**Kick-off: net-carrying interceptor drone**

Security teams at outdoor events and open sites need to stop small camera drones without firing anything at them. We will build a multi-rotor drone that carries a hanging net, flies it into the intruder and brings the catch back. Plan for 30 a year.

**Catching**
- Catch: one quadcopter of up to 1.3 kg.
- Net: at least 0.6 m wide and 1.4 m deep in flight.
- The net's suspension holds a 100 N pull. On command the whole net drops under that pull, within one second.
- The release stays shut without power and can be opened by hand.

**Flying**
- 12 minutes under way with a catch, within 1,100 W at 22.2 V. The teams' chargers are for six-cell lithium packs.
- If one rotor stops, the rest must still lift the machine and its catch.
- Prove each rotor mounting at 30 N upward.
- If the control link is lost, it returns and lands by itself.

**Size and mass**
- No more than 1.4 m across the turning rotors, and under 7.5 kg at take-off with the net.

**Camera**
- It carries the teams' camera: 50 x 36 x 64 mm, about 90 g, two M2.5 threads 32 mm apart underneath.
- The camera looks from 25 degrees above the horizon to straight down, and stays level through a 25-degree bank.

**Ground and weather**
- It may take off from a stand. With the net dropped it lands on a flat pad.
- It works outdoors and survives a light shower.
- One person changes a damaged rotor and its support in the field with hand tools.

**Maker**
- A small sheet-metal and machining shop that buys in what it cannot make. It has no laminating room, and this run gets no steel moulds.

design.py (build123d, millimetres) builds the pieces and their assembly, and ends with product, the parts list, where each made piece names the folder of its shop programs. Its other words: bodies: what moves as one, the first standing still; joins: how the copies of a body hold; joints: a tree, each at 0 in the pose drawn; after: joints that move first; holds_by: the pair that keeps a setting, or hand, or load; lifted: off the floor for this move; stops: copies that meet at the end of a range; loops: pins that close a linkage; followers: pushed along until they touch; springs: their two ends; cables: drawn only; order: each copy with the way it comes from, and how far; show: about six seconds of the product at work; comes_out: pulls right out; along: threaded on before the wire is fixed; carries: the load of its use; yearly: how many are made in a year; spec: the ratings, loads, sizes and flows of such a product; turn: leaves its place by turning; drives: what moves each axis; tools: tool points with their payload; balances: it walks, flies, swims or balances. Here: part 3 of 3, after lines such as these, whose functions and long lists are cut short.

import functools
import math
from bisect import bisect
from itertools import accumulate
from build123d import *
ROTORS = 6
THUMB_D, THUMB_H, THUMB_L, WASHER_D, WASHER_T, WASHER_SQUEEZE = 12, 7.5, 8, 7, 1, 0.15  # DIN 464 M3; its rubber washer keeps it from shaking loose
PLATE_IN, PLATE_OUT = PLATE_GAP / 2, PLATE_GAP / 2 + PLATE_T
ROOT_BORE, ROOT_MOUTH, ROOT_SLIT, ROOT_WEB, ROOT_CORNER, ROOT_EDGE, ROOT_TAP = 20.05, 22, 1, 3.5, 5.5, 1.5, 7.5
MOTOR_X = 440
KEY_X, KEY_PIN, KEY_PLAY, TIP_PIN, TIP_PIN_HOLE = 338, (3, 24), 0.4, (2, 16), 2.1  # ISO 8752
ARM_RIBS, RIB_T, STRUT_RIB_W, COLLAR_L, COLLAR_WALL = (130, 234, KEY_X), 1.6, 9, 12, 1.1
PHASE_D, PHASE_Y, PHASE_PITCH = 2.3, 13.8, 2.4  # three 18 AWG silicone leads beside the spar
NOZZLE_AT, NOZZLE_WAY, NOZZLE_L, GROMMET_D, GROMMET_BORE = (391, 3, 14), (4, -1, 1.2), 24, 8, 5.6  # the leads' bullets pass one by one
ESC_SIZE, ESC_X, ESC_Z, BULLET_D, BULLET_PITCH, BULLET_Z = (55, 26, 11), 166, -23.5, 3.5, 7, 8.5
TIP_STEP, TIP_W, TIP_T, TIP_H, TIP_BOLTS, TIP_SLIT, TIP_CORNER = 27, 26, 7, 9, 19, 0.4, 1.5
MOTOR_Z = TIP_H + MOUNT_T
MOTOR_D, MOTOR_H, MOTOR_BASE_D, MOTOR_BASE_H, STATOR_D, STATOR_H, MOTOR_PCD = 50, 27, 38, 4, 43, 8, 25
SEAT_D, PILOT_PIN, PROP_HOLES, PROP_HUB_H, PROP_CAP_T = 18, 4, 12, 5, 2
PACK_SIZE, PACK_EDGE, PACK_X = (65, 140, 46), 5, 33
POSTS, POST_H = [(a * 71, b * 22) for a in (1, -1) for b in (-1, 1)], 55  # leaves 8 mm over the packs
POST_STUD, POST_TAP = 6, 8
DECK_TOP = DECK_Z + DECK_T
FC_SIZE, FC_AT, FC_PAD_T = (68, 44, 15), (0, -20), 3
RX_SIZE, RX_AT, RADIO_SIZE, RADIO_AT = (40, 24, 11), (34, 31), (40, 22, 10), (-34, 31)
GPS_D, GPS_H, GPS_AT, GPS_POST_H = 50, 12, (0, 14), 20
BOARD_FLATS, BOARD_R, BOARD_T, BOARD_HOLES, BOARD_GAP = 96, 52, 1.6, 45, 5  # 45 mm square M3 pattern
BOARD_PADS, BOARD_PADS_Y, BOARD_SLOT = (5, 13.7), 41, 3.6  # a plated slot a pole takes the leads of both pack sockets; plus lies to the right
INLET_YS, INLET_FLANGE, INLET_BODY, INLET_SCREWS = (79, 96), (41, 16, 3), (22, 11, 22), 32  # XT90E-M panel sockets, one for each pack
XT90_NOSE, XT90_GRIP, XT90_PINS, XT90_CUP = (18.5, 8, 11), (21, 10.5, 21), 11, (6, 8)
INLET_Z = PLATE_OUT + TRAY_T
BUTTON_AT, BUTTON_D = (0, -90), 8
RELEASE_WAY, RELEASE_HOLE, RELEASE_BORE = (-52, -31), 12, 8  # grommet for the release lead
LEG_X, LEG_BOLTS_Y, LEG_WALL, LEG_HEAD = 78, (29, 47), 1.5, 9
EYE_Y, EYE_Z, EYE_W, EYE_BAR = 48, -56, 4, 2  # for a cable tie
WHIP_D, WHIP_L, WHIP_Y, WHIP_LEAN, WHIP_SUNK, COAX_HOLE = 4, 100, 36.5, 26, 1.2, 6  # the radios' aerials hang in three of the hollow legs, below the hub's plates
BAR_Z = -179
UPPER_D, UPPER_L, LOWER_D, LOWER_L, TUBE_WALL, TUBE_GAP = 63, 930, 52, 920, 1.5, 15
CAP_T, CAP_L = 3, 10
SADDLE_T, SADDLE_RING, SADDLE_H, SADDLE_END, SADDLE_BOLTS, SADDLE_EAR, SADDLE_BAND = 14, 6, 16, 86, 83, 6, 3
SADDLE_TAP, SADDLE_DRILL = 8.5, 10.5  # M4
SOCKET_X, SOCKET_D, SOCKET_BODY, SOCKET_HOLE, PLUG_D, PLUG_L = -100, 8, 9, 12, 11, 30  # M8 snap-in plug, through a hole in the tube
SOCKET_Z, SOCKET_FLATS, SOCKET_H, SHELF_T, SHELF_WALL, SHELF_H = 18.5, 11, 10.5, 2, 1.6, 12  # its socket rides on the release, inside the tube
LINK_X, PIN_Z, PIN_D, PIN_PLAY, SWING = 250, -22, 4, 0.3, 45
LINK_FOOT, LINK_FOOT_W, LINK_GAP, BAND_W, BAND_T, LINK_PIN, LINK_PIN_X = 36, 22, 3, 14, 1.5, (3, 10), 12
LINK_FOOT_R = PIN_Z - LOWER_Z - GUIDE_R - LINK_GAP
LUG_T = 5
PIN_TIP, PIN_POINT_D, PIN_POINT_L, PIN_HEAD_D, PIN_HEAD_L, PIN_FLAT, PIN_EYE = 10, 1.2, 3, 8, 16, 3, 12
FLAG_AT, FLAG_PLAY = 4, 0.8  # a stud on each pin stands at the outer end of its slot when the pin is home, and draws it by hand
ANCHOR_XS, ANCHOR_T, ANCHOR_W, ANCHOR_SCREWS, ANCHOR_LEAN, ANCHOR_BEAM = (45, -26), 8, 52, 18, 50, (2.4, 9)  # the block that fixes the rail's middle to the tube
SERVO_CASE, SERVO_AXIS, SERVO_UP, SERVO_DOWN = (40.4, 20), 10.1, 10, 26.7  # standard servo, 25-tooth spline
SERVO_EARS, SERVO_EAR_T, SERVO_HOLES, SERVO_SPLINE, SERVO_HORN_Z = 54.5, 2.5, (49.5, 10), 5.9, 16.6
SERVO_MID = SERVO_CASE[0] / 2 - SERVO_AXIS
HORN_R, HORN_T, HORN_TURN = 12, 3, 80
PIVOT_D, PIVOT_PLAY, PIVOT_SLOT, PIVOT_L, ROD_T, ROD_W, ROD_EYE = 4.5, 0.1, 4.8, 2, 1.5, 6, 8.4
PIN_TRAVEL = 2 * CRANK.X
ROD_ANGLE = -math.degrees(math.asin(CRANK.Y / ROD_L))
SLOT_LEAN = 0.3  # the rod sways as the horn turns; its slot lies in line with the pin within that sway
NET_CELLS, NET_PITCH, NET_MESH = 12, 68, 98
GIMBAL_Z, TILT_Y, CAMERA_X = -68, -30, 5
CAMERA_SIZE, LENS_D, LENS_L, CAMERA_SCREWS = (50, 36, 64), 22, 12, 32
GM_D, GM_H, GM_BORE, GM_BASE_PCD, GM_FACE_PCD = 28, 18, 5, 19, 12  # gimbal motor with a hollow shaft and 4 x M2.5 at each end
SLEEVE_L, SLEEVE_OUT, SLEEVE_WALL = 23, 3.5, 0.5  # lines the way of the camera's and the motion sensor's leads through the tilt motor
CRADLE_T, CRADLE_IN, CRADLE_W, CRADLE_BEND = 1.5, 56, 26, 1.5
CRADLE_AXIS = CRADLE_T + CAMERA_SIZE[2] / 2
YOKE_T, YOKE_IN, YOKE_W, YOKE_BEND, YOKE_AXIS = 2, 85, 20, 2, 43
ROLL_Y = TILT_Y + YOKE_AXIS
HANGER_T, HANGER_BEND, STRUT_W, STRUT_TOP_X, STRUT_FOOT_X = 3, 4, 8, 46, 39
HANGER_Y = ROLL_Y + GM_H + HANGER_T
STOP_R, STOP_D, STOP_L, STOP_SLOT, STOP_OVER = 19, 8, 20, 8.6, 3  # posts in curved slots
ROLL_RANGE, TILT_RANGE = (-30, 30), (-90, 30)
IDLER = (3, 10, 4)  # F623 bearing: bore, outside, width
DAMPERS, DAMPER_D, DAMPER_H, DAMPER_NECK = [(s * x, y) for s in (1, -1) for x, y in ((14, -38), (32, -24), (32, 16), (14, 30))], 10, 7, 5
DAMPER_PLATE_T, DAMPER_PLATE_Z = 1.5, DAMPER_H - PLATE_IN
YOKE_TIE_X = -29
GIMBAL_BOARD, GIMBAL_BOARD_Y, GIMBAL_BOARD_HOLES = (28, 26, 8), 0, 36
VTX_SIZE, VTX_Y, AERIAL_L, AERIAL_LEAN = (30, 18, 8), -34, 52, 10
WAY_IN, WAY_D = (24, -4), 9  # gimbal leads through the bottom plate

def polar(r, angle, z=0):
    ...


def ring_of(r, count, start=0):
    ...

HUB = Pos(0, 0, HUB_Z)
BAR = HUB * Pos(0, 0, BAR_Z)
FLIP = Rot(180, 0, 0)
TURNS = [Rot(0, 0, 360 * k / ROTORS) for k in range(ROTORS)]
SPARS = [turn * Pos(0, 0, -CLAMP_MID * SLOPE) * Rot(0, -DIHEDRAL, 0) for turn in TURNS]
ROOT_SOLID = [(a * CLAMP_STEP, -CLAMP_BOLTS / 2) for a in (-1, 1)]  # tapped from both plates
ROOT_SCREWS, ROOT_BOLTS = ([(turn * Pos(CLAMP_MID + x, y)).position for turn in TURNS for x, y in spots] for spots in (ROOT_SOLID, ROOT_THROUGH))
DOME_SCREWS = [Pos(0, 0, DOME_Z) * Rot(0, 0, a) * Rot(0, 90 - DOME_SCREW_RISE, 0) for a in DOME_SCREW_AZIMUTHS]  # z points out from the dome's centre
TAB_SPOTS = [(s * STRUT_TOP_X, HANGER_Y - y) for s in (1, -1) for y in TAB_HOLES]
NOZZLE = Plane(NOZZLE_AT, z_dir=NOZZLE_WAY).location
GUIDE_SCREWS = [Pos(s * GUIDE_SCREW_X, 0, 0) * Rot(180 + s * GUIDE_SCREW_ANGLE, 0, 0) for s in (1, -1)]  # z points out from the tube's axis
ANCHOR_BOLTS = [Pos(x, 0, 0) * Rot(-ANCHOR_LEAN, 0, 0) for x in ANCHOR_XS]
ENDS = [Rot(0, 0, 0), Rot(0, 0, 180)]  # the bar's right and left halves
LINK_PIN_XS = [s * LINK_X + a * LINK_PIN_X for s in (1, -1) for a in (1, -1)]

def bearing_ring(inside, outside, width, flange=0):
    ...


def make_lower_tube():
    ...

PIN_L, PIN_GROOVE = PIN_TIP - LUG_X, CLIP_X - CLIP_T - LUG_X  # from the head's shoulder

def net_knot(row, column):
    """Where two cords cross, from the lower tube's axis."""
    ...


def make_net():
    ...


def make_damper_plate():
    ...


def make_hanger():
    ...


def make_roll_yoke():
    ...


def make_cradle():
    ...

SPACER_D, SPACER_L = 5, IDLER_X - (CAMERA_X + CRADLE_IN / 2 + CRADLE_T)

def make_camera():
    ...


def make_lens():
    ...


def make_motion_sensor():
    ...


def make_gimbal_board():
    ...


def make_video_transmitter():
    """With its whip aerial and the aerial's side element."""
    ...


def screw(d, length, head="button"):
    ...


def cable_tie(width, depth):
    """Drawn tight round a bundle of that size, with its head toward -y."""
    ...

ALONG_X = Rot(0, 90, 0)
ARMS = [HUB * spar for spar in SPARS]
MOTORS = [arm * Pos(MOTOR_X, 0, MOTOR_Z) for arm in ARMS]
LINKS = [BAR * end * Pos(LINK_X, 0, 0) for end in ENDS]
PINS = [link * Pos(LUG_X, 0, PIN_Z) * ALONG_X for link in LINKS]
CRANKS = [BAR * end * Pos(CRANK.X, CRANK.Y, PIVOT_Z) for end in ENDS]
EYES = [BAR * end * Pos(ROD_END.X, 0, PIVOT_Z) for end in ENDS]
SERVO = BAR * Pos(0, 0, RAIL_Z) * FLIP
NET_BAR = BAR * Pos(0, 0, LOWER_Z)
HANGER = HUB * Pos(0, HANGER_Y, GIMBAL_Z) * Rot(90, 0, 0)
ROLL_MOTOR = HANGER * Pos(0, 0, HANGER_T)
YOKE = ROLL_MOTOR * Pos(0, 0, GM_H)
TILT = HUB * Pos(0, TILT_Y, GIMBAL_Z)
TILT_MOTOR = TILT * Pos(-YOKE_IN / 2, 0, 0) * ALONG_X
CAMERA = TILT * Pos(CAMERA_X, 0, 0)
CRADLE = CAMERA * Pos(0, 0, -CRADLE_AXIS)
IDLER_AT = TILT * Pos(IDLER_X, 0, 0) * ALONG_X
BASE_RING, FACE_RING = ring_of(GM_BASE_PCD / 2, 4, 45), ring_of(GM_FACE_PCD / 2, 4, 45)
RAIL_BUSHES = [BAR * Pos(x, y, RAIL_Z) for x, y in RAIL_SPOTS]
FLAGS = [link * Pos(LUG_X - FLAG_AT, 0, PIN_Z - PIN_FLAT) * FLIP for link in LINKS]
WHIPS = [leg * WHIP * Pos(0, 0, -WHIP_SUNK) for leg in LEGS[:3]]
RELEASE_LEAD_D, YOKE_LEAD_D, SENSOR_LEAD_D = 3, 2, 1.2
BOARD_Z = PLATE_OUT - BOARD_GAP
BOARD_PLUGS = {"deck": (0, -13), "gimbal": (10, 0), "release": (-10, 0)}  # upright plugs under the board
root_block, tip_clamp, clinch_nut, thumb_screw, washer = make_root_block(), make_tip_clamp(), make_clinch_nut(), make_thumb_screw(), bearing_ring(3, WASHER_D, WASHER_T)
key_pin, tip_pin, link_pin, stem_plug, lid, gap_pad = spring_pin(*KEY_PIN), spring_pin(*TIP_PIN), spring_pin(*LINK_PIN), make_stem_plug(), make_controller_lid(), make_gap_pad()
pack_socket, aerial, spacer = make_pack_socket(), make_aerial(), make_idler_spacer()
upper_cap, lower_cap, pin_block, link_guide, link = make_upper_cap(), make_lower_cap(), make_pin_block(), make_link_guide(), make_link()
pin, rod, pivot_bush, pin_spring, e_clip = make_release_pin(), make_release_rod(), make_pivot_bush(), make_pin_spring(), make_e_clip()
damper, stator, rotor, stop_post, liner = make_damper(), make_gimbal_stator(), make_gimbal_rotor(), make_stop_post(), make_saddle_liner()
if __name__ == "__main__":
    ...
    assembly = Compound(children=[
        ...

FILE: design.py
        *[place * pin for place in PINS],  # Release pin
        *[place * Pos(0, 0, LUG_T) * pin_spring for place in PINS],  # Pin spring
        *[place * Pos(0, 0, PIN_GROOVE) * Rot(0, 0, 180) * e_clip for place in PINS],  # Pin clip
        *[place * spacer for place in FLAGS],  # Pin flag
        *[place * Pos(0, 0, SPACER_L) * screw(3, 12, "cap") for place in FLAGS],  # Flag screw, thread lock
        *[crank * Pos(0, 0, (PIVOT_L - ROD_T) / 2) * Rot(0, 0, ROD_ANGLE) * rod for crank in CRANKS],  # Release rod
        *[place * pivot_bush for place in CRANKS + EYES + RAIL_BUSHES],  # Pivot bush
        *[*[crank * FLIP * screw(3, 5) for crank in CRANKS], *[eye * Pos(0, 0, PIVOT_L) * screw(3, 5) for eye in EYES]],  # Pivot screw, thread lock
        NET_BAR * make_lower_tube(),  # Lower tube-1
        *[NET_BAR * end * Pos(LOWER_L / 2 - CAP_T, 0, 0) * ALONG_X * lower_cap for end in ENDS],  # Lower cap
        *[place * link for place in LINKS],  # Link
        *[NET_BAR * Pos(x, 0, LINK_FOOT_R - LINK_PIN[1] / 2) * link_pin for x in LINK_PIN_XS],  # Link pin
        NET_BAR * make_net(),  # Net-1
        *[HUB * Pos(x, y, -PLATE_IN) * damper for x, y in DAMPERS],  # Damper
        HUB * Pos(0, 0, DAMPER_PLATE_Z) * make_damper_plate(),  # Damper plate-1
        HANGER * make_hanger(),  # Hanger-1
        *[HUB * Pos(x, y, DAMPER_PLATE_Z + DAMPER_PLATE_T) * screw(3, 5) for x, y in TAB_SPOTS],  # Hanger screw, thread lock
        *[place * stator for place in (ROLL_MOTOR, TILT_MOTOR)],  # Gimbal motor stator
        *[place * rotor for place in (ROLL_MOTOR, TILT_MOTOR)],  # Gimbal motor rotor
        *[place * Pos(x, y, -t) * FLIP * screw(2.5, 6) for place, t in ((ROLL_MOTOR, HANGER_T), (TILT_MOTOR, YOKE_T)) for x, y, _ in BASE_RING],  # Stator screw, thread lock
        *[place * Pos(x, y, GM_H + t) * screw(2.5, 5) for place, t in ((ROLL_MOTOR, YOKE_T), (TILT_MOTOR, CRADLE_T)) for x, y, _ in FACE_RING],  # Rotor screw, thread lock
        YOKE * make_roll_yoke(),  # Roll yoke-1
        YOKE * Pos(YOKE_TIE_X, 0, (YOKE_T - YOKE_LEAD_D) / 2) * Rot(0, 90, 0) * Rot(0, 0, 180) * cable_tie(YOKE_T + YOKE_LEAD_D, YOKE_W),  # Yoke tie-1
        CRADLE * make_cradle(),  # Cradle-1
        TILT_MOTOR * Pos(0, 0, -SLEEVE_OUT) * bearing_ring(GM_BORE + 0.1 - 2 * SLEEVE_WALL, GM_BORE + 0.1, SLEEVE_L),  # Lead sleeve-1
        *[place * FLIP * stop_post for place in (YOKE * Pos(0, -STOP_R, 0), TILT_MOTOR * Pos(STOP_R, 0, GM_H))],  # Stop post
        *[place * screw(2.5, 6) for place in (YOKE * Pos(0, -STOP_R, YOKE_T), TILT_MOTOR * Pos(STOP_R, 0, GM_H + CRADLE_T))],  # Stop screw, thread lock
        IDLER_AT * bearing_ring(5.8, IDLER[1], IDLER[2], 11.5),  # Idler bearing outer ring-1
        IDLER_AT * bearing_ring(IDLER[0], 5.7, IDLER[2]),  # Idler bearing inner ring-1
        IDLER_AT * Pos(0, 0, -SPACER_L) * spacer,  # Idler spacer-1
        IDLER_AT * Pos(0, 0, IDLER[2]) * screw(3, 14, "cap"),  # Idler screw, thread lock-1
        IDLER_AT * Pos(0, 0, -SPACER_L - CRADLE_T) * FLIP * clinch_nut,  # Idler nut-1
        CAMERA * make_camera(),  # Camera-1
        CAMERA * Pos(0, 2 - CAMERA_SIZE[1] / 2 - LENS_L, 0) * Rot(90, 0, 0) * make_lens(),  # Camera lens-1
        *[CRADLE * Pos(s * CAMERA_SCREWS / 2, 0, 0) * FLIP * screw(2.5, 6) for s in (1, -1)],  # Camera screw, thread lock
        CRADLE * FLIP * make_motion_sensor(),  # Motion sensor-1
        HANGER * Pos(0, GIMBAL_BOARD_Y, 0) * FLIP * make_gimbal_board(),  # Gimbal controller-1
        *[HANGER * Pos(s * GIMBAL_BOARD_HOLES / 2, GIMBAL_BOARD_Y, -3) * FLIP * screw(2.5, 6) for s in (1, -1)],  # Controller screw, thread lock
        HANGER * Pos(0, VTX_Y, 0) * Rot(0, 180, 0) * make_video_transmitter(),  # Video transmitter-1
    ])


# The product


def at(place, *point):
    return [round(v, 3) for v in (place * Pos(*(point or (0, 0, 0)))).position]


def way(place, *direction):
    return [round(v, 5) for v in ((place * Pos(*(direction or (0, 0, 1)))).position - place.position).normalized()]


def of(piece, first, last=None):
    return [f"{piece}-{n}" for n in range(first, (last or first) + 1)]


def per(piece, k, count=1):
    """The copies of a piece that belong to arm, leg or end k."""
    return of(piece, count * k + 1, count * (k + 1))


def put(copies, direction=None, travel=None, **more):
    return {"put": [copies] if isinstance(copies, str) else copies, **({"from": list(direction), "travel": travel} if direction else {}), **more}


def made(folder, material, finish, **more):
    return {"folder": folder, "material": material, "finish": finish, **more}


def bought(name, material, finish, grams, **more):
    return {"bought": name, "material": material, "finish": finish, "grams": grams, **more}


def black(standard):
    return {"bought": standard, "material": "stainless steel 304", "finish": "blackened steel"}  # A2, black oxide


def tapped(d, spots, z0, z1, male=False, pitch=None):
    return [{"male": male, "d": d, "pitch": pitch or {2.5: 0.45, 3: 0.5, 8: 0.75}[d], "from": [p[0], p[1], z0], "to": [p[0], p[1], z1]} for p in spots]


def lead(d, finish, stations, body="frame"):
    """A cable through stations in the hub's frame: (x, y, z), with a direction and another body where these are fixed."""
    points = [Vector(s[:3]) for s in stations]
    through = []
    for k, (s, p) in enumerate(zip(stations, points)):
        along = (p - points[k - 1] if k else points[1] - p).normalized()
        if 0 < k < len(points) - 1:
            along = (along + (points[k + 1] - p).normalized()).normalized()
        through.append([s[4] if len(s) > 4 else body, at(HUB, *p), way(HUB, *(s[3] if len(s) > 3 and s[3] else along))])
    return {"d": d, "finish": finish, "through": through}


def carried(place, stations):
    return [(*at(place, *s[:3]), *([way(place, *s[3])] if len(s) > 3 else [])) for s in stations]


UP, DOWN, RIGHT, LEFT, BACK, FRONT = (0, 0, 1), (0, 0, -1), (1, 0, 0), (-1, 0, 0), (0, 1, 0), (0, -1, 0)
PLUG_Z, FC_PORT_Z = BOARD_Z - BOARD_T - 4.2, DECK_TOP + FC_PAD_T + FC_SIZE[2] / 2
POWER_SIDES, SIGNAL_SIDES = (-1, -1, 1, 1, 1, -1), (1, -1, 1, -1, -1, 1)  # the side of each spar that a lead takes
FRONT_PLUG_X, PLUG_REACH, PLUG_OUT = 8.5, 7.5, 13  # the two front arms' XT60 plugs stand side by side; all sockets reach past the board's edge


def power_lead(k):
    s, mouth = POWER_SIDES[k], BOARD_FLATS / 2 + PLUG_REACH
    plug = [(*(Rot(0, 0, 30 * s) * Pos(mouth + out, -s * FRONT_PLUG_X * (k > 3), PLUG_Z)).position, polar(1, 30 * s)) for out in (0, PLUG_OUT)]
    inside = carried(TURNS[k], [*plug, (80, s * (29 if k > 3 else 34), 2.5), (99, s * 22.5, -3)])
    return lead(4.5, "red rubber", inside + carried(SPARS[k], [(113, s * 13.5, -8.5), (126, s * 9, -14), (ESC_X - ESC_SIZE[0] / 2, s * 7, ESC_Z + 6.5, (1, -s * 0.05, -0.15))]))


def signal_lead(k):
    s, side = SIGNAL_SIDES[k], 1 if k in (0, 1, 5) else -1
    climb = carried(SPARS[k], [(ESC_X - ESC_SIZE[0] / 2, s * 11.5, ESC_Z + 9, LEFT), (125, s * 15, -8), (112, s * 15.5, -1.5)])
    climb += carried(TURNS[k], [polar(107, s * 12, 8), polar(106.5, s * 14, 22), polar(102, s * 19, 44), polar(89, s * 22, 68)])
    (x, y), port = {0: ((76, 12), -14), 1: ((62, 22), -6), 5: ((74, -16), -26)}[{3: 0, 2: 1, 4: 5}.get(k, k)]
    return lead(1.6, "white plastic", climb + [(side * x, y, DECK_TOP + 6), (side * 52, (y + 3 * port) / 4, FC_PORT_Z), (side * FC_SIZE[0] / 2, port, FC_PORT_Z, (-side, 0, 0))])

def phase_leads(k):
    """From the controller's sockets under the spar to its side, through the nozzle as a bundle, and side by side under the motor's bell."""
    along = Vector(NOZZLE_WAY).normalized()
    across = Vector(UP).cross(along).normalized()
    leads = []
    for n, angle, flat, under in ((-1, -45, 1, [(207, 0, -15), (219, 9, -10.5)]), (0, 195, -1, [(206, 6.5, -13.5), (219, 12, -6.5)]), (1, 75, 0, [(205, 11.5, -11.5), (218, 14, -2.5)])):
        u, v, _ = polar(PHASE_PITCH / math.sqrt(3), angle)
        nozzle, y, z = Vector(NOZZLE_AT) + across * u + along.cross(across) * v, flat * (PHASE_D + 1), MOTOR_Z + PHASE_D / 2
        leads.append(lead(PHASE_D, "black rubber", carried(SPARS[k], [
            (ESC_X + ESC_SIZE[0] / 2 - 1, n * BULLET_PITCH, ESC_Z + BULLET_Z, RIGHT), *under, *[(x, PHASE_Y, n * (PHASE_PITCH + 0.2), RIGHT) for x in ARM_RIBS[1:]],
            (*(nozzle - along * (NOZZLE_L + 2)), NOZZLE_WAY), (*(nozzle + along * 1.2), NOZZLE_WAY), (MOTOR_X - TIP_STEP, y, z, RIGHT), (MOTOR_X - MOTOR_BASE_D / 2 + 5, y, z, RIGHT)])))
    return leads


def pack_leads():
    """The left pack's two leads go to the front plug, the right pack's to the rear one; each socket's two go on to the board."""
    top, cups, face, (front, rear) = INLET_Z + INLET_FLANGE[2] + XT90_GRIP[2], INLET_Z + INLET_FLANGE[2] - INLET_BODY[2] - 5.5, PACK_SIZE[1] / 2, INLET_YS
    pin, cup, under, (inner, outer) = XT90_PINS / 2, XT90_CUP[0] / 2, BOARD_Z - BOARD_T, BOARD_PADS
    leads = []
    for s, colour in ((1, "red rubber"), (-1, "black rubber")):
        onward = [(s * x, BOARD_PADS_Y + under - cups + 1, cups, FRONT) for x in (inner, outer - 0.5)]
        leads += [lead(5, colour, stations) for stations in (
            [(-44 - 4 * s, face, 57 + 3 * s, (1, 0.8, 0.6)), (2 * s - 20, front, 62 + 3 * s, RIGHT), (s * pin, front, top, DOWN)],
            [(26 + 4 * s, face, 60, (-0.5, 1, 0.3)), (9 + s * pin, 87, 61), (s * pin, rear, top, DOWN)],
            [(s * pin, front - cup, cups, FRONT), onward[0], (s * inner, BOARD_PADS_Y, under, UP)],
            [(s * (pin + 2), rear - 2, cups, (s * 0.7, -1, 0)), (s * (outer - 0.7), front - 2, cups, FRONT), onward[1], (s * outer, BOARD_PADS_Y, under, UP)])]
    return leads


def coax(n, stations):
    """From a radio on the deck, down beside the packs and through both plates to the aerial in leg n."""
    whip = HUB.inverse() * WHIPS[n]
    return lead(1.2, "black plastic", stations + carried(whip, [(0, 0, 4, DOWN), (0, 0, 0, DOWN)]))


def yoke_lead(x, arch, z, onward, d=YOKE_LEAD_D):
    """From the gimbal's controller in a slack arch over the roll motor to the tie on the yoke, and on; heights count from the roll axis."""
    stations = [(x, HANGER_Y + 7, GIMBAL_BOARD[1] / 2, UP), *arch, (YOKE_TIE_X, ROLL_Y + YOKE_LEAD_D / 2, z, LEFT, "yoke"), *onward]
    return lead(d, "black rubber", [(*s[:2], s[2] + GIMBAL_Z, *s[3:]) for s in stations])


def through_tilt_shaft(z):
    return [(-42, 14.2, z, LEFT, "yoke"), (-53, 3, z, FRONT, "yoke"), (-53, TILT_Y + 9, z, FRONT, "yoke"), (-YOKE_IN / 2 - YOKE_T, TILT_Y, z, RIGHT, "yoke")]


def arm_steps(k):
    arm, n, out, up = ARMS[k], k + 1, way(ARMS[k], *RIGHT), way(ARMS[k])
    down, clamps = way(arm, *DOWN), per("Tip clamp", k, 4)
    motor = [f"Motor base-{n}", f"Motor windings-{n}", *per("Motor bearing", k, 2), f"Motor bell-{n}"]
    return [{"group": f"mount {n}", "steps": [put(f"Motor plate-{n}"), put(motor, up, 30), put(per("Motor screw, thread lock", k, 4), down, 12)]},
            {"group": f"lid {n}", "steps": [put(f"Controller lid-{n}"), put(f"Speed controller-{n}", up, 10), put(f"Gap pad-{n}", up, 10)]},
            {"group": f"arm {n}", "steps": [
                put(f"Spar-{n}"), put(f"Stem bush-{n}", out, 30), put(f"Stem-{n}", out, 30), put(f"Bush pin-{n}", up, 30), put(f"Arm-{n}", out, 370),
                put(f"Lead grommet-{n}", way(arm * NOZZLE), 9), put(f"Tip pin-{n}", up, 20), put(f"Stem plug-{n}", out, 12),
                put(clamps[:2], down, 15), put(clamps[2:], up, 15), put(f"@mount {n}", up, 20), put(per("Tip bolt", k, 4), up, 45), put(per("Tip nut", k, 4), down, 10),
                put(f"@lid {n}", down, 25), put(per("Lid screw", k, 2), down, 12)]}]


ALU, SHEET, BLACK_ALU, GLOSS, NYLON = "aluminium 6061-T6", "aluminium 5052-H32", "black anodised", "#2a2c30 paint", "black plastic"
MOTOR = "brushless outrunner motor 4308, 380 KV, 25.2 V 22 A, shaft 4"
GIMBAL_MOTOR = "brushless gimbal motor 2208 with magnetic encoder, 12 V, 0.04 N m"
RELEASE_SERVO = "hobby servo standard 65 g, digital, 270 deg, 3.2 N m, metal gears, potentiometer, 7.4 V 3 A, with aluminium horn"
CAMERA_UNIT = "HD block camera 12 V 2 W"
BUTTON_UNIT, IDLER_UNIT = "arming push button M8, 5 V 0.1 A", "flanged ball bearing F623ZZ 3 x 10 x 4"
SIDES = ("right", "left")
PROPELLERS = [f"{'Anticlockwise' if k % 2 else 'Clockwise'} propeller-{k // 2 + 1}" for k in range(ROTORS)]
PIN_GROUPS = [[f"Release pin-{k + 1}", f"Pin clip-{k + 1}", f"Pivot bush-{k + 3}", f"Pivot screw, thread lock-{k + 3}", f"Pin flag-{k + 1}", f"Flag screw, thread lock-{k + 1}"] for k in range(2)]

product = {
    "name": "Net-carrying six-rotor interceptor drone",
    "yearly": 30,
    "balances": True,
    "pieces": {
        "Bottom plate": made("bottom_plate", ALU, BLACK_ALU),
        "Top plate": made("top_plate", ALU, BLACK_ALU),
        "Lower shell": made("lower_shell", "PA12", GLOSS),
        "Dome": made("dome", "ASA", "#2f333a plastic"),
        "Root block": made("root_block", ALU, BLACK_ALU, threads=[thread for s in (1, -1) for thread in tapped(3, ROOT_SOLID, s * PLATE_IN, s * (PLATE_IN - ROOT_TAP))]),
        "Spar": made("spar", ALU, "aluminium"),
        "Stem bush": made("stem_bush", ALU, "aluminium"),
        "Stem": made("stem", ALU, BLACK_ALU),
        "Arm": made("arm", "PA12", GLOSS),
        "Controller lid": made("controller_lid", SHEET, BLACK_ALU),
        "Tip clamp": made("tip_clamp", ALU, BLACK_ALU),
        "Motor plate": made("motor_plate", SHEET, BLACK_ALU),
        "Propeller cap": made("propeller_cap", SHEET, BLACK_ALU),
        "Distribution board": made("distribution_board", "FR4", "green"),
        "Battery tray": made("battery_tray", "PA12", NYLON),
        "Battery pad": made("battery_pad", "rubber EPDM", "black rubber"),
        "Deck": made("deck", "phenolic laminate", NYLON),
        "Controller pad": made("controller_pad", "foam", "grey foam"),
        "Leg": made("leg", "PA12", GLOSS),
        "Saddle": made("saddle", ALU, BLACK_ALU, threads=tapped(4, [(0, s * SADDLE_BOLTS / 2) for s in (1, -1)], 0, -SADDLE_TAP, pitch=0.7) + [
            {"male": False, "d": 4, "pitch": 0.7, "from": [0, s * SADDLE_END, -SADDLE_H / 2], "to": [0, s * (SADDLE_END - SADDLE_TAP), -SADDLE_H / 2]} for s in (1, -1)]),
        "Saddle cap": made("saddle_cap", "PA12", NYLON),
        "Upper tube": made("upper_tube", "ASA", "#1e2123 plastic"),
        "Upper cap": made("upper_cap", "PA12", NYLON),
        "Lower tube": made("lower_tube", "ASA", "#1e2123 plastic"),
        "Lower cap": made("lower_cap", "PA12", NYLON),
        "Release rail": made("release_rail", SHEET, "aluminium"),
        "Servo block": made("servo_block", "PA12", NYLON),
        "Pin block": made("pin_block", "PA12", NYLON),
        "Link guide": made("link_guide", "PA12", NYLON),
        "Link": made("link", "PA12", NYLON),
        "Release pin": made("release_pin", "stainless steel 303", "stainless steel",
                            threads=[{"male": False, "d": 3, "pitch": 0.5, "from": [-PIN_FLAT, 0, -z], "to": [PIN_FLAT, 0, -z]} for z in (PIN_EYE, FLAG_AT)]),
        "Pin flag": made("idler_spacer", ALU, BLACK_ALU),
        "Pin spring": made("pin_spring", "stainless steel 304", "stainless steel"),
        "Release rod": made("release_rod", SHEET, "aluminium"),
        "Pivot bush": made("pivot_bush", "stainless steel 303", "stainless steel"),
        "Damper plate": made("damper_plate", SHEET, BLACK_ALU),
        "Hanger": made("hanger", SHEET, BLACK_ALU),
        "Roll yoke": made("roll_yoke", SHEET, BLACK_ALU),
        "Cradle": made("cradle", SHEET, BLACK_ALU),
        "Stop post": made("stop_post", ALU, BLACK_ALU),
        "Idler spacer": made("idler_spacer", ALU, BLACK_ALU),
        "Motor base": bought(MOTOR, "aluminium 7075", BLACK_ALU, 11, threads=tapped(3, ring_of(MOTOR_PCD / 2, 4, 45), 0, MOTOR_BASE_H)),
        "Motor windings": bought(MOTOR, "copper on silicon steel", "copper", 38),
        "Motor bearing": bought(MOTOR, "bearing steel", "steel", 1.7),
        "Motor bell": bought(MOTOR, "aluminium and steel", "#4a6526 paint", 36, threads=tapped(3, ring_of(PROP_HOLES / 2, 2), MOTOR_H, MOTOR_H - 4)),
        "Clockwise propeller": bought("carbon propeller 15 x 5, clockwise", "carbon fibre", NYLON, 24),
        "Anticlockwise propeller": bought("carbon propeller 15 x 5, anticlockwise", "carbon fibre", NYLON, 24),
        "Speed controller": bought("brushless speed controller 25.2 V 30 A with current telemetry, XT60 lead and 3.5 mm bullet sockets", "circuit board in aluminium", "dark grey plastic", 28),
        "Gap pad": bought("thermal gap pad 45 x 8 x 3, 3 W/m K", "silicone", "grey rubber", 2.4),
        "Stem plug": bought("tube end plug for tube dia. 12 x 1", "LDPE", NYLON, 0.4),
        **{name: bought(f"slotted spring pin ISO 8752 {d} x {length}, stainless", "stainless spring steel 301", "stainless steel", grams, flexible=True)
           for name, (d, length), grams in (("Bush pin", KEY_PIN, 0.8), ("Tip pin", TIP_PIN, 0.24), ("Link pin", LINK_PIN, 0.33))},
        "Dome screw": bought("knurled thumb screw M3 x 8, with collar, head 12 x 7.5", "stainless steel 303", "blackened steel", 3.6, threads=tapped(3, [(0, 0)], 0, -THUMB_L, True)),
        "Dome washer": bought("rubber washer 3 x 7 x 1, which grips the screw's shank", "rubber EPDM", "black rubber", 0.04),
        "Lead grommet": bought("rubber sleeve grommet for an 8 mm hole, bore 5.6", "rubber EPDM", "black rubber", 0.3),
        "Plate grommet": bought("rubber grommet for a 12 mm hole, 12 x 8, 2 mm panel", "rubber EPDM", "black rubber", 0.9, flexible=True),
        **{name: bought("cable tie 2.5 x 100, nylon, 80 N", "PA66", NYLON, 0.3, flexible=True) for name in ("Leg tie", "Yoke tie")},
        "Lead sleeve": bought("silicone sleeving, bore 4, wall 0.5", "silicone", "black rubber", 0.2),
        "Saddle liner": bought("self-adhesive rubber strip 12 x 3, 40 Shore A", "rubber EPDM", "black rubber", 3.6),
        "Battery pack": bought("lithium polymer battery 6S 22.2 V 8 Ah 10C, with balance lead, thermistor and protection", "lithium polymer cells", "#27406e plastic", 950),
        "Battery strap": bought("hook-and-loop strap 16 x 400", "fabric", "black fabric", 5, flexible=True),
        "Pack plug": bought("XT90-S anti-spark plug, 45 A lasting, 90 A peak", "PA6", "yellow plastic", 9),
        "Pack socket": bought("XT90E-M panel socket, 45 A lasting, 90 A peak", "PA6", "yellow plastic", 11),
        "Arming button": bought(BUTTON_UNIT, "aluminium", BLACK_ALU, 3, threads=tapped(8, [(0, 0)], 0, 10, True)),
        "Button nut, thread lock": bought("panel nut M8 x 0.75", "stainless steel", "stainless steel", 0.6, threads=tapped(8, [(0, 0)], 0, 2)),
        "Flight controller": bought("flight controller with gyroscopes, accelerometers and barometer, 5 V 2 W", "circuit board in plastic", "dark grey plastic", 40),
        "Receiver": bought("radio control receiver 2.4 GHz, 9 channels, 5 V 0.5 W", "circuit board in plastic", NYLON, 12),
        "Telemetry radio": bought("telemetry radio 868 MHz, 5 V 0.5 W", "circuit board in plastic", "grey plastic", 14),
        "Control aerial": bought("sleeve dipole aerial 2.4 GHz, 4 x 100, with coaxial lead", "wire in plastic", NYLON, 2.5),
        "Telemetry aerial": bought("quarter-wave whip aerial 868 MHz, 4 x 100, with coaxial lead", "wire in plastic", NYLON, 2.5),
        "Satellite module": bought("GPS and compass module, 5 V 0.3 W", "circuit board in plastic", NYLON, 26, threads=tapped(3, [(0, 0)], 0, -5, True)),
        "Deck standoff, thread lock": bought("male-female hexagon standoff M3 x 55 + 6, 5.5 across flats, aluminium", "aluminium", BLACK_ALU, 3.8,
                                             threads=tapped(3, [(0, 0)], POST_H, POST_H - POST_TAP) + tapped(3, [(0, 0)], 0, -POST_STUD, True)),
        "Satellite post, thread lock": bought("hexagon standoff M3 x 20, female-female, aluminium", "aluminium", BLACK_ALU, 1, threads=tapped(3, [(0, 0)], 0, GPS_POST_H)),
        "Release socket": bought("round 3-pole panel socket M8 x 1, rear mount, with servo lead, 4 A", "PA6", NYLON, 4, threads=tapped(8, [(0, 0)], 0, SOCKET_H, True, 1)),
        "Release socket nut, thread lock": bought("panel nut M8 x 1", "stainless steel", "stainless steel", 0.6, threads=tapped(8, [(0, 0)], 0, 2, False, 1)),
        "Release plug": bought("round 3-pole snap-in plug M8, 4 A", "PA6", NYLON, 4),
        "Release servo": bought(RELEASE_SERVO, "PA6-GF30", NYLON, 64),
        "Servo horn": bought(RELEASE_SERVO, "aluminium", "aluminium", 4, threads=tapped(3, ring_of(HORN_R, 2), SERVO_HORN_Z, SERVO_HORN_Z - HORN_T)),
        "Net": bought("knotted polyethylene net, 100 mm mesh, 2.5 mm cord, with 4 mm side cords and weighted foot line", "polyethylene cord", "#202522 fabric", 230),
        "Damper": bought("silicone gimbal damper ball 10 x 7", "silicone", "black rubber", 0.6),
        "Gimbal motor stator": bought(GIMBAL_MOTOR, "aluminium and copper", BLACK_ALU, 24, threads=tapped(2.5, BASE_RING, 0, 5)),
        "Gimbal motor rotor": bought(GIMBAL_MOTOR, "aluminium and steel", BLACK_ALU, 16, threads=tapped(2.5, FACE_RING, GM_H, GM_H - 4.8)),
        "Idler bearing outer ring": bought(IDLER_UNIT, "stainless steel", "steel", 1.4),
        "Idler bearing inner ring": bought(IDLER_UNIT, "stainless steel", "steel", 0.4),
        "Camera": bought(CAMERA_UNIT, "plastic and aluminium", "#272b25 plastic", 88, threads=tapped(2.5, ring_of(CAMERA_SCREWS / 2, 2), -CAMERA_SIZE[2] / 2, 6 - CAMERA_SIZE[2] / 2)),
        "Camera lens": bought(CAMERA_UNIT, "glass", "clear", 2),
        "Motion sensor": bought("gimbal motion sensor, 3.3 V", "circuit board in plastic", NYLON, 2),
        "Gimbal controller": bought("two-axis brushless gimbal controller, 12 V 2 A", "circuit board in plastic", NYLON, 12),
        "Video transmitter": bought("video transmitter 5.8 GHz with whip aerial, 12 V 2 W", "circuit board in plastic", NYLON, 16),
        **{name: black("TAPPING 2.9x9.5") for name in ("Shell screw", "Block screw", "Guide screw", "Tube screw")},
        **{name: black("ISO7380 M2.5x6") for name in [f"{use} screw, thread lock" for use in ("Stator", "Stop", "Camera", "Controller")]},
        **{name: black("ISO7380 M3x5") for name in ("Pivot screw, thread lock", "Hanger screw, thread lock")},
        **{name: black("ISO7380 M3x6") for name in ("Motor screw, thread lock", "Deck screw, thread lock")},
        **{name: black("ISO7380 M3x10") for name in ("Propeller screw, thread lock", "Servo screw")},
        **{name: black("ISO10511 M3") for name in ("Tip nut", "Board nut", "Servo nut", "Socket nut")},
        **{name: {"bought": "CLINCH M3"} for name in ("Root nut", "Standoff nut", "Idler nut")},
        "Leg insert": {"bought": "INSERT M4x6"},
        "Dome insert": {"bought": "INSERT M3x5"},
        "Rotor screw, thread lock": black("ISO7380 M2.5x5"),
        "Lid screw": black("TAPPING 2.9x6.5"),
        "Root screw, thread lock": black("ISO7380 M3x8"),
        "Board screw": black("ISO7380 M3x12"),
        "Socket screw": black("ISO7380 M3x14"),
        "Flag screw, thread lock": black("ISO4762 M3x12"),
        "Root bolt, thread lock": black("ISO7380 M3x35"),
        "Idler screw, thread lock": black("ISO4762 M3x14"),
        "Tip bolt": black("ISO4762 M3x25"),
        "Leg bolt, thread lock": black("ISO4762 M4x8"),
        "Saddle bolt, nylon patch": black("ISO4762 M4x12"),
        "Foot bolt, thread lock": black("ISO4762 M4x30"),
        "Pin clip": black("DIN6799 3.2"),
    },
    "bodies": {
        "frame": ["Bottom plate-1"],
        **{f"rotor {k + 1}": [f"Motor bell-{k + 1}", PROPELLERS[k], f"Propeller cap-{k + 1}", *per("Propeller screw, thread lock", k, 2)] for k in range(ROTORS)},
        "yoke": ["Roll yoke-1", "Gimbal motor rotor-1", "Gimbal motor stator-2", *of("Rotor screw, thread lock", 1, 4), *of("Stator screw, thread lock", 5, 8),
                 "Stop post-1", "Stop screw, thread lock-1", "Idler bearing outer ring-1", "Yoke tie-1"],
        "camera": ["Cradle-1", "Gimbal motor rotor-2", *of("Rotor screw, thread lock", 5, 8), "Stop post-2", "Stop screw, thread lock-2", "Idler bearing inner ring-1", "Idler spacer-1",
                   "Idler screw, thread lock-1", "Idler nut-1", "Camera-1", "Camera lens-1", *of("Camera screw, thread lock", 1, 2), "Motion sensor-1", "Lead sleeve-1"],
        "horn": ["Servo horn-1", *of("Pivot bush", 1, 2), *of("Pivot screw, thread lock", 1, 2)],
        **{f"{side} rod": [f"Release rod-{k + 1}"] for k, side in enumerate(SIDES)},
        **{f"{side} pin": PIN_GROUPS[k] for k, side in enumerate(SIDES)},
        "net": ["Lower tube-1", *of("Lower cap", 1, 2), *of("Link", 1, 2), *of("Link pin", 1, 4), "Net-1"],
    },
    "joins": [
        *[[nut, "Bottom plate-1", "press"] for nut in of("Root nut", 1, len(ROOT_BOLTS))],
        *[[nut, "Top plate-1", "press"] for nut in of("Standoff nut", 1, len(POSTS))],
        # The inserts are melted in with an iron
        *[[insert, "Lower shell-1", "press"] for insert in of("Dome insert", 1, 4)],
        *[[insert, f"Leg-{k + 1}", "press"] for k in range(4) for insert in per("Leg insert", k, 2)],
        # Epoxy in the stems, which are pinned before it sets; elastic adhesive under the arms' shells; the speed controllers lie on thermal adhesive tape
        *[join for n in range(1, ROTORS + 1) for join in (
            [f"Stem bush-{n}", f"Spar-{n}", "glue"], [f"Stem-{n}", f"Stem bush-{n}", "glue"], [f"Arm-{n}", f"Spar-{n}", "glue"], [f"Arm-{n}", f"Stem-{n}", "glue"],
            [f"Bush pin-{n}", f"Spar-{n}", "press"], [f"Bush pin-{n}", f"Stem bush-{n}", "press"], [f"Bush pin-{n}", f"Stem-{n}", "press"], [f"Tip pin-{n}", f"Stem-{n}", "press"],
            [f"Speed controller-{n}", f"Controller lid-{n}", "glue"], [f"Gap pad-{n}", f"Speed controller-{n}", "glue"], [f"Lead grommet-{n}", f"Arm-{n}", "press"],
            [f"Stem plug-{n}", f"Stem-{n}", "press"], [f"Spar-{n}", f"Root block-{n}", "clamp"])],
        *[[damper, plate, "snap"] for damper in of("Damper", 1, len(DAMPERS)) for plate in ("Bottom plate-1", "Damper plate-1")],
        # Spring pins in the tube's jig-drilled holes set the links' spacing, so that any bar fits any aircraft
        *[[pin, piece, "press"] for k in range(2) for pin in per("Link pin", k, 2) for piece in (f"Link-{k + 1}", "Lower tube-1")],
        # The plugs hold by their sprung contacts, and the straps close by hook and loop
        *[join for n in (1, 2) for join in (
            [f"Saddle liner-{n}", f"Saddle cap-{n}", "glue"], [f"Lower cap-{n}", "Lower tube-1", "glue"], [f"Link-{n}", "Lower tube-1", "glue"],
            [f"Pack plug-{n}", f"Pack socket-{n}", "press"], [f"Battery strap-{n}", "Battery tray-1", "tie"], [f"Battery strap-{n}", "Battery pack-1", "tie"], [f"Battery strap-{n}", "Battery pack-2", "tie"])],
        # The cased electronics lie on foam tape and peel off
        ["Plate grommet-1", "Bottom plate-1", "snap"], ["Battery pad-1", "Battery tray-1", "glue"],
        ["Controller pad-1", "Deck-1", "glue"], ["Flight controller-1", "Controller pad-1", "glue"], ["Receiver-1", "Deck-1", "glue"], ["Telemetry radio-1", "Deck-1", "glue"],
        ["Control aerial-1", "Leg-1", "glue"], ["Telemetry aerial-1", "Leg-2", "glue"], ["Control aerial-2", "Leg-3", "glue"],
        ["Release plug-1", "Release socket-1", "press"], ["Net-1", "Lower tube-1", "tie"],
        ["Leg tie-1", "Leg-4", "tie"], ["Yoke tie-1", "Roll yoke-1", "tie"],
        ["Camera lens-1", "Camera-1", "glue"], ["Lead sleeve-1", "Gimbal motor rotor-2", "press"], ["Idler nut-1", "Cradle-1", "press"],
        ["Idler bearing outer ring-1", "Roll yoke-1", "glue"], ["Motion sensor-1", "Cradle-1", "glue"], ["Video transmitter-1", "Hanger-1", "glue"],
    ],
    "joints": [
        *[{"name": f"rotor {k + 1}", "type": "hinge", "on": "frame", "moves": f"rotor {k + 1}", "at": at(motor, 0, 0, MOTOR_H / 2), "axis": way(motor)} for k, motor in enumerate(MOTORS)],
        {"name": "camera roll", "type": "hinge", "on": "frame", "moves": "yoke", "at": at(YOKE), "axis": list(BACK), "range": list(ROLL_RANGE)},
        {"name": "camera tilt", "type": "hinge", "on": "yoke", "moves": "camera", "at": at(TILT), "axis": list(LEFT), "range": list(TILT_RANGE)},
        {"name": "net release", "type": "hinge", "on": "frame", "moves": "horn", "at": at(SERVO, 0, 0, SERVO_UP), "axis": list(UP), "range": [0, HORN_TURN]},
        *[{"name": f"{side} rod", "type": "hinge", "on": "horn", "moves": f"{side} rod", "at": at(CRANKS[k], 0, 0, PIVOT_L / 2), "axis": list(UP), "range": [-HORN_TURN, 0]}
          for k, side in enumerate(SIDES)],
        *[{"name": f"{side} pin", "type": "slide", "on": "frame", "moves": f"{side} pin", "at": at(LINKS[k], 0, 0, PIN_Z), "axis": way(PINS[k], *DOWN), "range": [0, PIN_TRAVEL]} for k, side in enumerate(SIDES)],
        # The net swings on the shut pins; only its drop waits for the release, and it then falls free
        {"name": "net", "type": "turn-slide", "on": "frame", "moves": "net", "at": at(BAR, 0, 0, PIN_Z), "axis": list(DOWN), "about": list(RIGHT), "range": {"slide": [0, 60], "turn": [-SWING, SWING]},
         "after": {"net release": HORN_TURN}, "comes_out": True, "lifted": True, "holds_by": "load"},
    ],
    "loops": [{"between": [f"{side} rod", f"{side} pin"], "type": "slot", "at": at(EYES[k], 0, 0, PIVOT_L / 2), "axis": list(UP), "along": way(LINKS[k], *polar(1, SLOT_LEAN))} for k, side in enumerate(SIDES)],
    "followers": [{"joint": f"{side} pin", "between": [f"Pivot bush-{k + 3}", f"Release rod-{k + 1}"], "toward": -1} for k, side in enumerate(SIDES)],
    "stops": [{"joint": "net.turn", "at": s * SWING, "between": ["Link-1", "Link guide-1"]} for s in (-1, 1)],
    "springs": [{"copy": f"Pin spring-{k + 1}", "from": ["frame", at(PINS[k], 0, 0, LUG_T)], "to": [f"{side} pin", at(PINS[k], 0, 0, PIN_GROOVE)]} for k, side in enumerate(SIDES)],
    "drives": [
        *[{"joint": f"rotor {n}", "by": [f"Motor base-{n}", f"Motor bell-{n}"], "rated": 0.4, "peak": 0.55, "speed": 6180 * 6} for n in range(1, ROTORS + 1)],
        *[{"joint": joint, "by": [f"Gimbal motor stator-{n}", f"Gimbal motor rotor-{n}"], "rated": 0.04, "peak": 0.08, "speed": 60} for n, joint in ((1, "camera roll"), (2, "camera tilt"))],
        {"joint": "net release", "by": ["Release servo-1", "Servo horn-1"], "rated": 1.05, "peak": 3.2, "speed": 330},  # on 7.4 V; the pins take 1.8 N m with the rated load on a side cord
    ],
    "tools": [{"on": "Net-1", "at": at(NET_BAR, *net_knot(7, NET_CELLS // 2)), "payload_kg": 1.3}],
    "carries": [{"on": ["Lower tube-1"], "newtons": 100}],
    # 22.2 V, 35 A in a hover, 90 A at full throttle, 132 A at the motors' peak: each protected pack > its own XT90-S anti-spark plug (45 A lasting, 90 A peak), which is
    #   its isolator > panel socket > two 10 AWG leads > solder pads of the distribution board, which is laid out for 132 A.
    #   A 30 A fuse each > J2 to J7 (XT60, 30 A lasting, 60 A peak) > 14 AWG PTFE pair > 30 A speed controller > three 18 AWG leads on 3.5 mm bullets > rotor motor;
    #   no brakes or encoders. At full throttle a rotor takes 15 A and lifts 22 N: the six lift 1.7 times the aircraft with its catch.
    # Three converters, each behind its own fuse, so that a fault outside the hull leaves the flight electronics running:
    #   5 V, 3 A, for flight only: J8 > deck loom > flight controller, receiver, telemetry radio and satellite module, 0.7 A in all.
    #   12 V, 3 A: J9 > gimbal lead > gimbal controller, which drives the roll and tilt motors, reads their encoders and, by a lead of its own, the motion sensor,
    #   and feeds the camera and the video transmitter, 2.3 A in all.
    #   7.4 V, 3 A: J10 > release lead > M8 plug > servo, 1.7 A to drop the rated load and 3 A stalled.
    # Flight controller: a signal lead to each speed controller, which reports its current on it; tilt and release pulses through the deck loom and series resistors
    #   to J9 and J10; inputs from the arming button, the board's pack voltage divider and the radios. Coaxial leads join the radios to their aerials in the legs.
    #   The motor-stop switch is on the pilot's transmitter; pulling the packs' plugs cuts everything.
    # Each bundle is drawn as one round cable, without its plugs under the board, the packs' balance leads or the service loops of the arms' leads
    "cables": [
        *pack_leads(),
        *[cable for k in range(ROTORS) for cable in (power_lead(k), signal_lead(k), *phase_leads(k))],
        lead(2.4, "grey plastic", [(*BOARD_PLUGS["deck"], 3.4, (1, -0.3, -0.7)), (16, -17, -1.5), (40, -28, -1.5), (62, -43, -3), (78, -46, 2), (84, -43, 18), (85, -40, 42), (77, -38, 67.5), (58, -35, 84),
                                   (FC_SIZE[0] / 2, -34, FC_PORT_Z, LEFT)]),
        lead(1.6, "grey plastic", [(*BUTTON_AT, -6, UP), (0, -81, 0.5), (0, -62, -3), (-8, -47, -2), (-30, -39, -1.5), (-56, -41, -3), (-76, -46, 1), (-84, -43, 18), (-85, -40, 42), (-78, -38, 68),
                                   (-58, -35, 84), (-FC_SIZE[0] / 2, -34, FC_PORT_Z, RIGHT)]),
        *[lead(2, "grey plastic", [(x, y - size[1] / 2, DECK_TOP + size[2] / 2, FRONT), (x * 0.8, FC_AT[1] + FC_SIZE[1] / 2, FC_PORT_Z, FRONT)]) for (x, y), size in ((RX_AT, RX_SIZE), (RADIO_AT, RADIO_SIZE))],
        lead(2, "grey plastic", [(-12, GPS_AT[1], DECK_TOP + GPS_POST_H, DOWN), (-12, FC_AT[1] + FC_SIZE[1] / 2, FC_PORT_Z, FRONT)]),
        *[coax(n, [(s * (RX_AT[0] + RX_SIZE[0] / 2), 37, DECK_TOP + 5, (s, 0, 0)), (s * 73, 38, 75.5), (s * 79, 39, 45), (s * 80, 39, 16), (s * 79, 35.5, -3)]) for n, s in ((0, 1), (1, -1))],
        coax(2, [(RX_AT[0] + RX_SIZE[0] / 2, 31, DECK_TOP + 5, RIGHT), (72, 33, 77.5), (79, 28, 62), (80, 0, 46), (80, -34, 32), (80, -39, 14), (79, -38, -1)]),
        lead(RELEASE_LEAD_D, "black rubber", [(*BOARD_PLUGS["release"], 2.4, (-1, -0.3, -0.6)), (-24, -8, -1.5), (-38, -19.5, -1), (-48.5, -28.2, -4.5), (*RELEASE_WAY, -PLATE_IN - 1, DOWN), (-60, -33, -38),
                                              (-75, -42, -57), (-LEG_X, RELEASE_LEAD_D / 2 - EYE_Y, EYE_Z - PLATE_OUT, DOWN), (-92, -44, -93), (-99, -28, -104), (SOCKET_X, -8, -112),
                                              (SOCKET_X, 0, BAR_Z + SOCKET_Z + SHELF_T + 2 + PLUG_L, DOWN)]),
        lead(2.4, "black rubber", [(SOCKET_X + SOCKET_BODY / 2, 0, BAR_Z + SOCKET_Z - 7, RIGHT), (ANCHOR_XS[1] - 8, 0, BAR_Z + 15, RIGHT), (SERVO_MID - SERVO_CASE[0] / 2, 0, BAR_Z + 20, RIGHT)]),
        lead(2.4, "black rubber", [(*BOARD_PLUGS["gimbal"], 2.4, DOWN), (WAY_IN[0] - 4, -2, -15), (26, 12, -27), (18, 38, -34), (8, HANGER_Y + 6, GIMBAL_Z + GIMBAL_BOARD[1] / 2, DOWN)]),
        lead(1.6, "black rubber", [(-8, HANGER_Y + 7, GIMBAL_Z + GIMBAL_BOARD[1] / 2, UP), (-7, HANGER_Y, GIMBAL_Z + 21), (-4, HANGER_Y - 7, GIMBAL_Z + GM_D / 2, DOWN)]),
        lead(1.6, "black rubber", [(8, HANGER_Y + 5, GIMBAL_Z - GIMBAL_BOARD[1] / 2, DOWN), (8, HANGER_Y + 5, GIMBAL_Z + VTX_Y + VTX_SIZE[1] / 2, DOWN)]),
        yoke_lead(-12, [(-13, 35, 27), (-16, 23, 25), (-20.5, 16, 12, None, "yoke")], 7,  # to the tilt motor
                  [(-39, 13.2, 12.5, None, "yoke"), (-42, 2, 21, None, "yoke"), (-40, -17, 23, None, "yoke"), (3 - YOKE_IN / 2, TILT_Y, GM_D / 2, (0, -0.6, -1), "yoke")]),
        yoke_lead(0, [(-1, 35, 32), (-5, 22, 31), (-13, 16, 16), (-19.5, 14.4, 4.7, None, "yoke")], 0.7,  # through the tilt motor's hollow shaft to the camera
                  [*through_tilt_shaft(0.7), (CAMERA_X - CAMERA_SIZE[0] / 2, TILT_Y, 0.7, RIGHT, "camera")]),
        yoke_lead(4, [(3, 35.5, 35), (-2.5, 21, 34), (-10.5, 15, 18.5), (-17.5, 14.4, 4, None, "yoke")], -1.1,  # beside it, and on round the camera's back to the motion sensor
                  [*through_tilt_shaft(-1.1), *[(CAMERA_X + x, TILT_Y + y, z, direction, "camera") for x, y, z, direction in (
                      (-29.8, 0, -1.1, RIGHT), (-25.8, 4, -1, BACK), (-25.8, 12, -2, None), (-22.5, 19.5, -13, None), (-8, 19, -29, None), (-2, 14.5, -34, None), (0, 7, -CRADLE_AXIS - 1.5, FRONT))]],
                  SENSOR_LEAD_D),
    ],
    "order": [
        *[step for k in range(ROTORS) for step in arm_steps(k)],
        {"group": "camera", "steps": [
            put("Cradle-1"), put("Idler nut-1", LEFT, 8), put(["Gimbal motor stator-2", "Gimbal motor rotor-2"], LEFT, 10), put(of("Rotor screw, thread lock", 5, 8), RIGHT, 12),
            put("Stop post-2", LEFT, 10), put("Stop screw, thread lock-2", RIGHT, 12), put(["Camera-1", "Camera lens-1"], UP, 60),
            put(of("Camera screw, thread lock", 1, 2), DOWN, 12), put("Motion sensor-1", DOWN, 10)]},
        {"group": "gimbal", "steps": [
            put("Roll yoke-1"), put(["Gimbal motor stator-1", "Gimbal motor rotor-1"], BACK, 10), put(of("Rotor screw, thread lock", 1, 4), FRONT, 12),
            put("Stop post-1", BACK, 10), put("Stop screw, thread lock-1", FRONT, 12), {"put": ["@camera"], "path": [[4, 0, 0], [0, -70, 0]]},
            put(of("Stator screw, thread lock", 5, 8), LEFT, 12), put("Lead sleeve-1", LEFT, 30), put("Idler spacer-1", FRONT, 20), put(["Idler bearing outer ring-1", "Idler bearing inner ring-1"], RIGHT, 10),
            put("Idler screw, thread lock-1", RIGHT, 20), put("Hanger-1", BACK, 40), put(of("Stator screw, thread lock", 1, 4), BACK, 12),
            put("Yoke tie-1", in_place="tied"), put("Gimbal controller-1", BACK, 10), put(of("Controller screw, thread lock", 1, 2), BACK, 15), put("Video transmitter-1", BACK, 15)]},
        *[{"group": f"leg {k + 1}", "steps": [put(f"Leg-{k + 1}"), put(per("Leg insert", k, 2), UP, 10), *([put(whip, way(WHIPS[k]), WHIP_L + 10)] if whip else [])]}
          for k, whip in enumerate(("Control aerial-1", "Telemetry aerial-1", "Control aerial-2", None))],
        {"group": "shell", "steps": [put("Lower shell-1"), *[put(f"Dome insert-{k + 1}", way(spot), 10) for k, spot in enumerate(DOME_SCREWS)]]},
        {"group": "top", "steps": [  # the sockets' leads are soldered to the board with this on the bench
            put("Top plate-1"), put(of("Standoff nut", 1, len(POSTS)), DOWN, 10), put("Battery tray-1", UP, 15), put(of("Pack socket", 1, 2), UP, 35),
            put(of("Socket screw", 1, 4), UP, 20), put(of("Socket nut", 1, 4), DOWN, 30), put("Battery pad-1", UP, 10),
            put(of("Board screw", 1, 4), UP, 20), put("Distribution board-1", DOWN, 15), put(of("Board nut", 1, 4), DOWN, 15)]},
        {"group": "deck", "steps": [
            put("Deck-1"), put("Controller pad-1", UP, 10), put("Flight controller-1", UP, 10), put(["Receiver-1", "Telemetry radio-1", "Satellite post, thread lock-1"], UP, 25),
            put(f"Deck screw, thread lock-{len(POSTS) + 1}", DOWN, 10), put("Satellite module-1", UP, 10)]},
        *[{"group": f"{side} pin", "steps": [put(f"Release pin-{k + 1}"), put(f"Pivot bush-{k + 3}", UP, 10), put(f"Release rod-{k + 1}", UP, 10), put(f"Pivot screw, thread lock-{k + 3}", UP, 10)]}
          for k, side in enumerate(SIDES)],

        {"group": "servo block", "steps": [put("Servo block-1"), put("Release socket-1", DOWN, 25), put("Release socket nut, thread lock-1", UP, 12)]},
        {"group": "release", "steps": [
            put("Release rail-1"), put(["Release servo-1", "Servo horn-1"], DOWN, 35), put(of("Servo screw", 1, 4), UP, 35), put(of("Servo nut", 1, 4), DOWN, 20),
            put("@servo block", UP, 30), put(of("Block screw", 5, 8), DOWN, 15),
            put(of("Pin block", 1, 2), DOWN, 10), put(of("Pivot bush", 5, 8), UP, 10), put(of("Block screw", 1, 4), UP, 15), put(of("Pin spring", 1, 2), DOWN, 15),
            *[put(f"@{side} pin", way(PINS[k], *DOWN), 80) for k, side in enumerate(SIDES)],
            put(of("Pin clip", 1, 2), DOWN, 15), put(of("Pivot bush", 1, 2), DOWN, 10), put(of("Pivot screw, thread lock", 1, 2), DOWN, 10)]},
        *[{"group": f"cap {n}", "steps": [put(f"Saddle cap-{n}"), put(f"Saddle liner-{n}", DOWN, 35)]} for n in (1, 2)],
        {"group": "bar", "steps": [
            put("Upper tube-1"), put("@release", RIGHT, 760), put(of("Link guide", 1, 2), DOWN, 30),
            *[put(f"Guide screw-{2 * k + j + 1}", way(place * spot), 15) for k, place in enumerate(LINKS) for j, spot in enumerate(GUIDE_SCREWS)],
            put(of("Pin flag", 1, 2), DOWN, 15), put(of("Flag screw, thread lock", 1, 2), DOWN, 15), put("Upper cap-1", RIGHT, 15), put("Upper cap-2", LEFT, 15),
            put(of("Tube screw", 1, 2), way(ANCHOR_BOLTS[0]), 15), put(of("Tube screw", 3, 4), BACK, 15), put(of("Saddle", 1, 2), DOWN, 40),
            put("@cap 1", UP, 40), put("@cap 2", UP, 40), put(of("Saddle bolt, nylon patch", 1, 4), UP, 20)]},
        {"group": "net", "steps": [
            put("Lower tube-1"), put("Link-1", RIGHT, 240), put("Link-2", LEFT, 240), put(of("Link pin", 1, 4), UP, 15),
            put("Lower cap-1", RIGHT, 15), put("Lower cap-2", LEFT, 15), put("Net-1", in_place="threaded")]},
        put("Bottom plate-1"), put(of("Root nut", 1, len(ROOT_BOLTS)), DOWN, 10), put("Arming button-1", DOWN, 15), put("Button nut, thread lock-1", UP, 15), put("Plate grommet-1", UP, 15),
        put(of("Damper", 1, len(DAMPERS)), UP, 15), put("Damper plate-1", UP, 10), put("@gimbal", DOWN, 30), put(of("Hanger screw, thread lock", 1, 4), UP, 10),
        *[step for k in range(ROTORS) for step in (put(f"Root block-{k + 1}", UP, 10), put(per("Root screw, thread lock", k, 2), DOWN, 15))],
        put("@shell", UP, 60), put(of("Shell screw", 1, 4), DOWN, 15),
        *[put(f"@leg {k + 1}", DOWN, 20) for k in range(4)], put(of("Leg bolt, thread lock", 1, 8), UP, 45),
        *[put(f"@arm {k + 1}", way(arm, *RIGHT), 70) for k, arm in enumerate(ARMS)],
        put("@top", UP, 45), put(of("Root screw, thread lock", len(ROOT_SCREWS) + 1, 2 * len(ROOT_SCREWS)), UP, 20), put(of("Root bolt, thread lock", 1, len(ROOT_BOLTS)), UP, 60),
        put(of("Battery strap", 1, 2), in_place="threaded"), put(of("Deck standoff, thread lock", 1, len(POSTS)), UP, 15), put("@deck", UP, 20), put(of("Deck screw, thread lock", 1, len(POSTS)), UP, 15),
        put("@bar", DOWN, 80), put(of("Foot bolt, thread lock", 1, 2), BACK, 40), put(of("Foot bolt, thread lock", 3, 4), FRONT, 40), put("Release plug-1", UP, 15), put("Leg tie-1", in_place="tied"),
        # The servo draws the pins back while the links go up, so its horn and the rods move too
        put("@net", DOWN, 40, aside={copy: [s * PIN_TRAVEL, 0, 0] for k, s in enumerate((-1, 1)) for copy in PIN_GROUPS[k]}),
        *[{"put": [f"Battery pack-{n}"], "path": [[0, 0, 1.8], [0, -200, 0]]} for n in (1, 2)], put(of("Pack plug", 1, 2), UP, 30),
        put("Dome-1", UP, 110), *[put(f"{piece}-{k + 1}", way(spot), 12) for k, spot in enumerate(DOME_SCREWS) for piece in ("Dome washer", "Dome screw")],
        *[step for k, motor in enumerate(MOTORS) for step in (put(PROPELLERS[k], way(motor), 15), put(f"Propeller cap-{k + 1}", way(motor), 10), put(per("Propeller screw, thread lock", k, 2), way(motor), 15))],
    ],
    "show": [
        {"move": {**{f"rotor {k + 1}": (720 if k % 2 else -720) * (n + 1) for k in range(ROTORS)}, **move}, "seconds": 1.2, "steady": True}
        for n, move in enumerate(({"camera tilt": -45, "camera roll": 15, "net.turn": 25}, {"camera tilt": -90, "camera roll": -15, "net.turn": -22},
                                  {"camera tilt": -60, "camera roll": 20, "net.turn": 10}, {"camera tilt": 0, "camera roll": 0, "net.turn": 0}, {"net release": HORN_TURN}, {"net.slide": 60}))
    ],
    "spec": {
        "grams": 5850,
        "volts": 22.2, "watts": 1100, "run_hours": 0.2, "use": "outdoor", "rpm": 6180,  # watts under way with a catch; a hover with the empty net takes 770, 118 a rotor at 10.6 N
        "loads": [{"on": "Motor plate-1", "newtons": 30, "way": list(UP)}],
    },
}
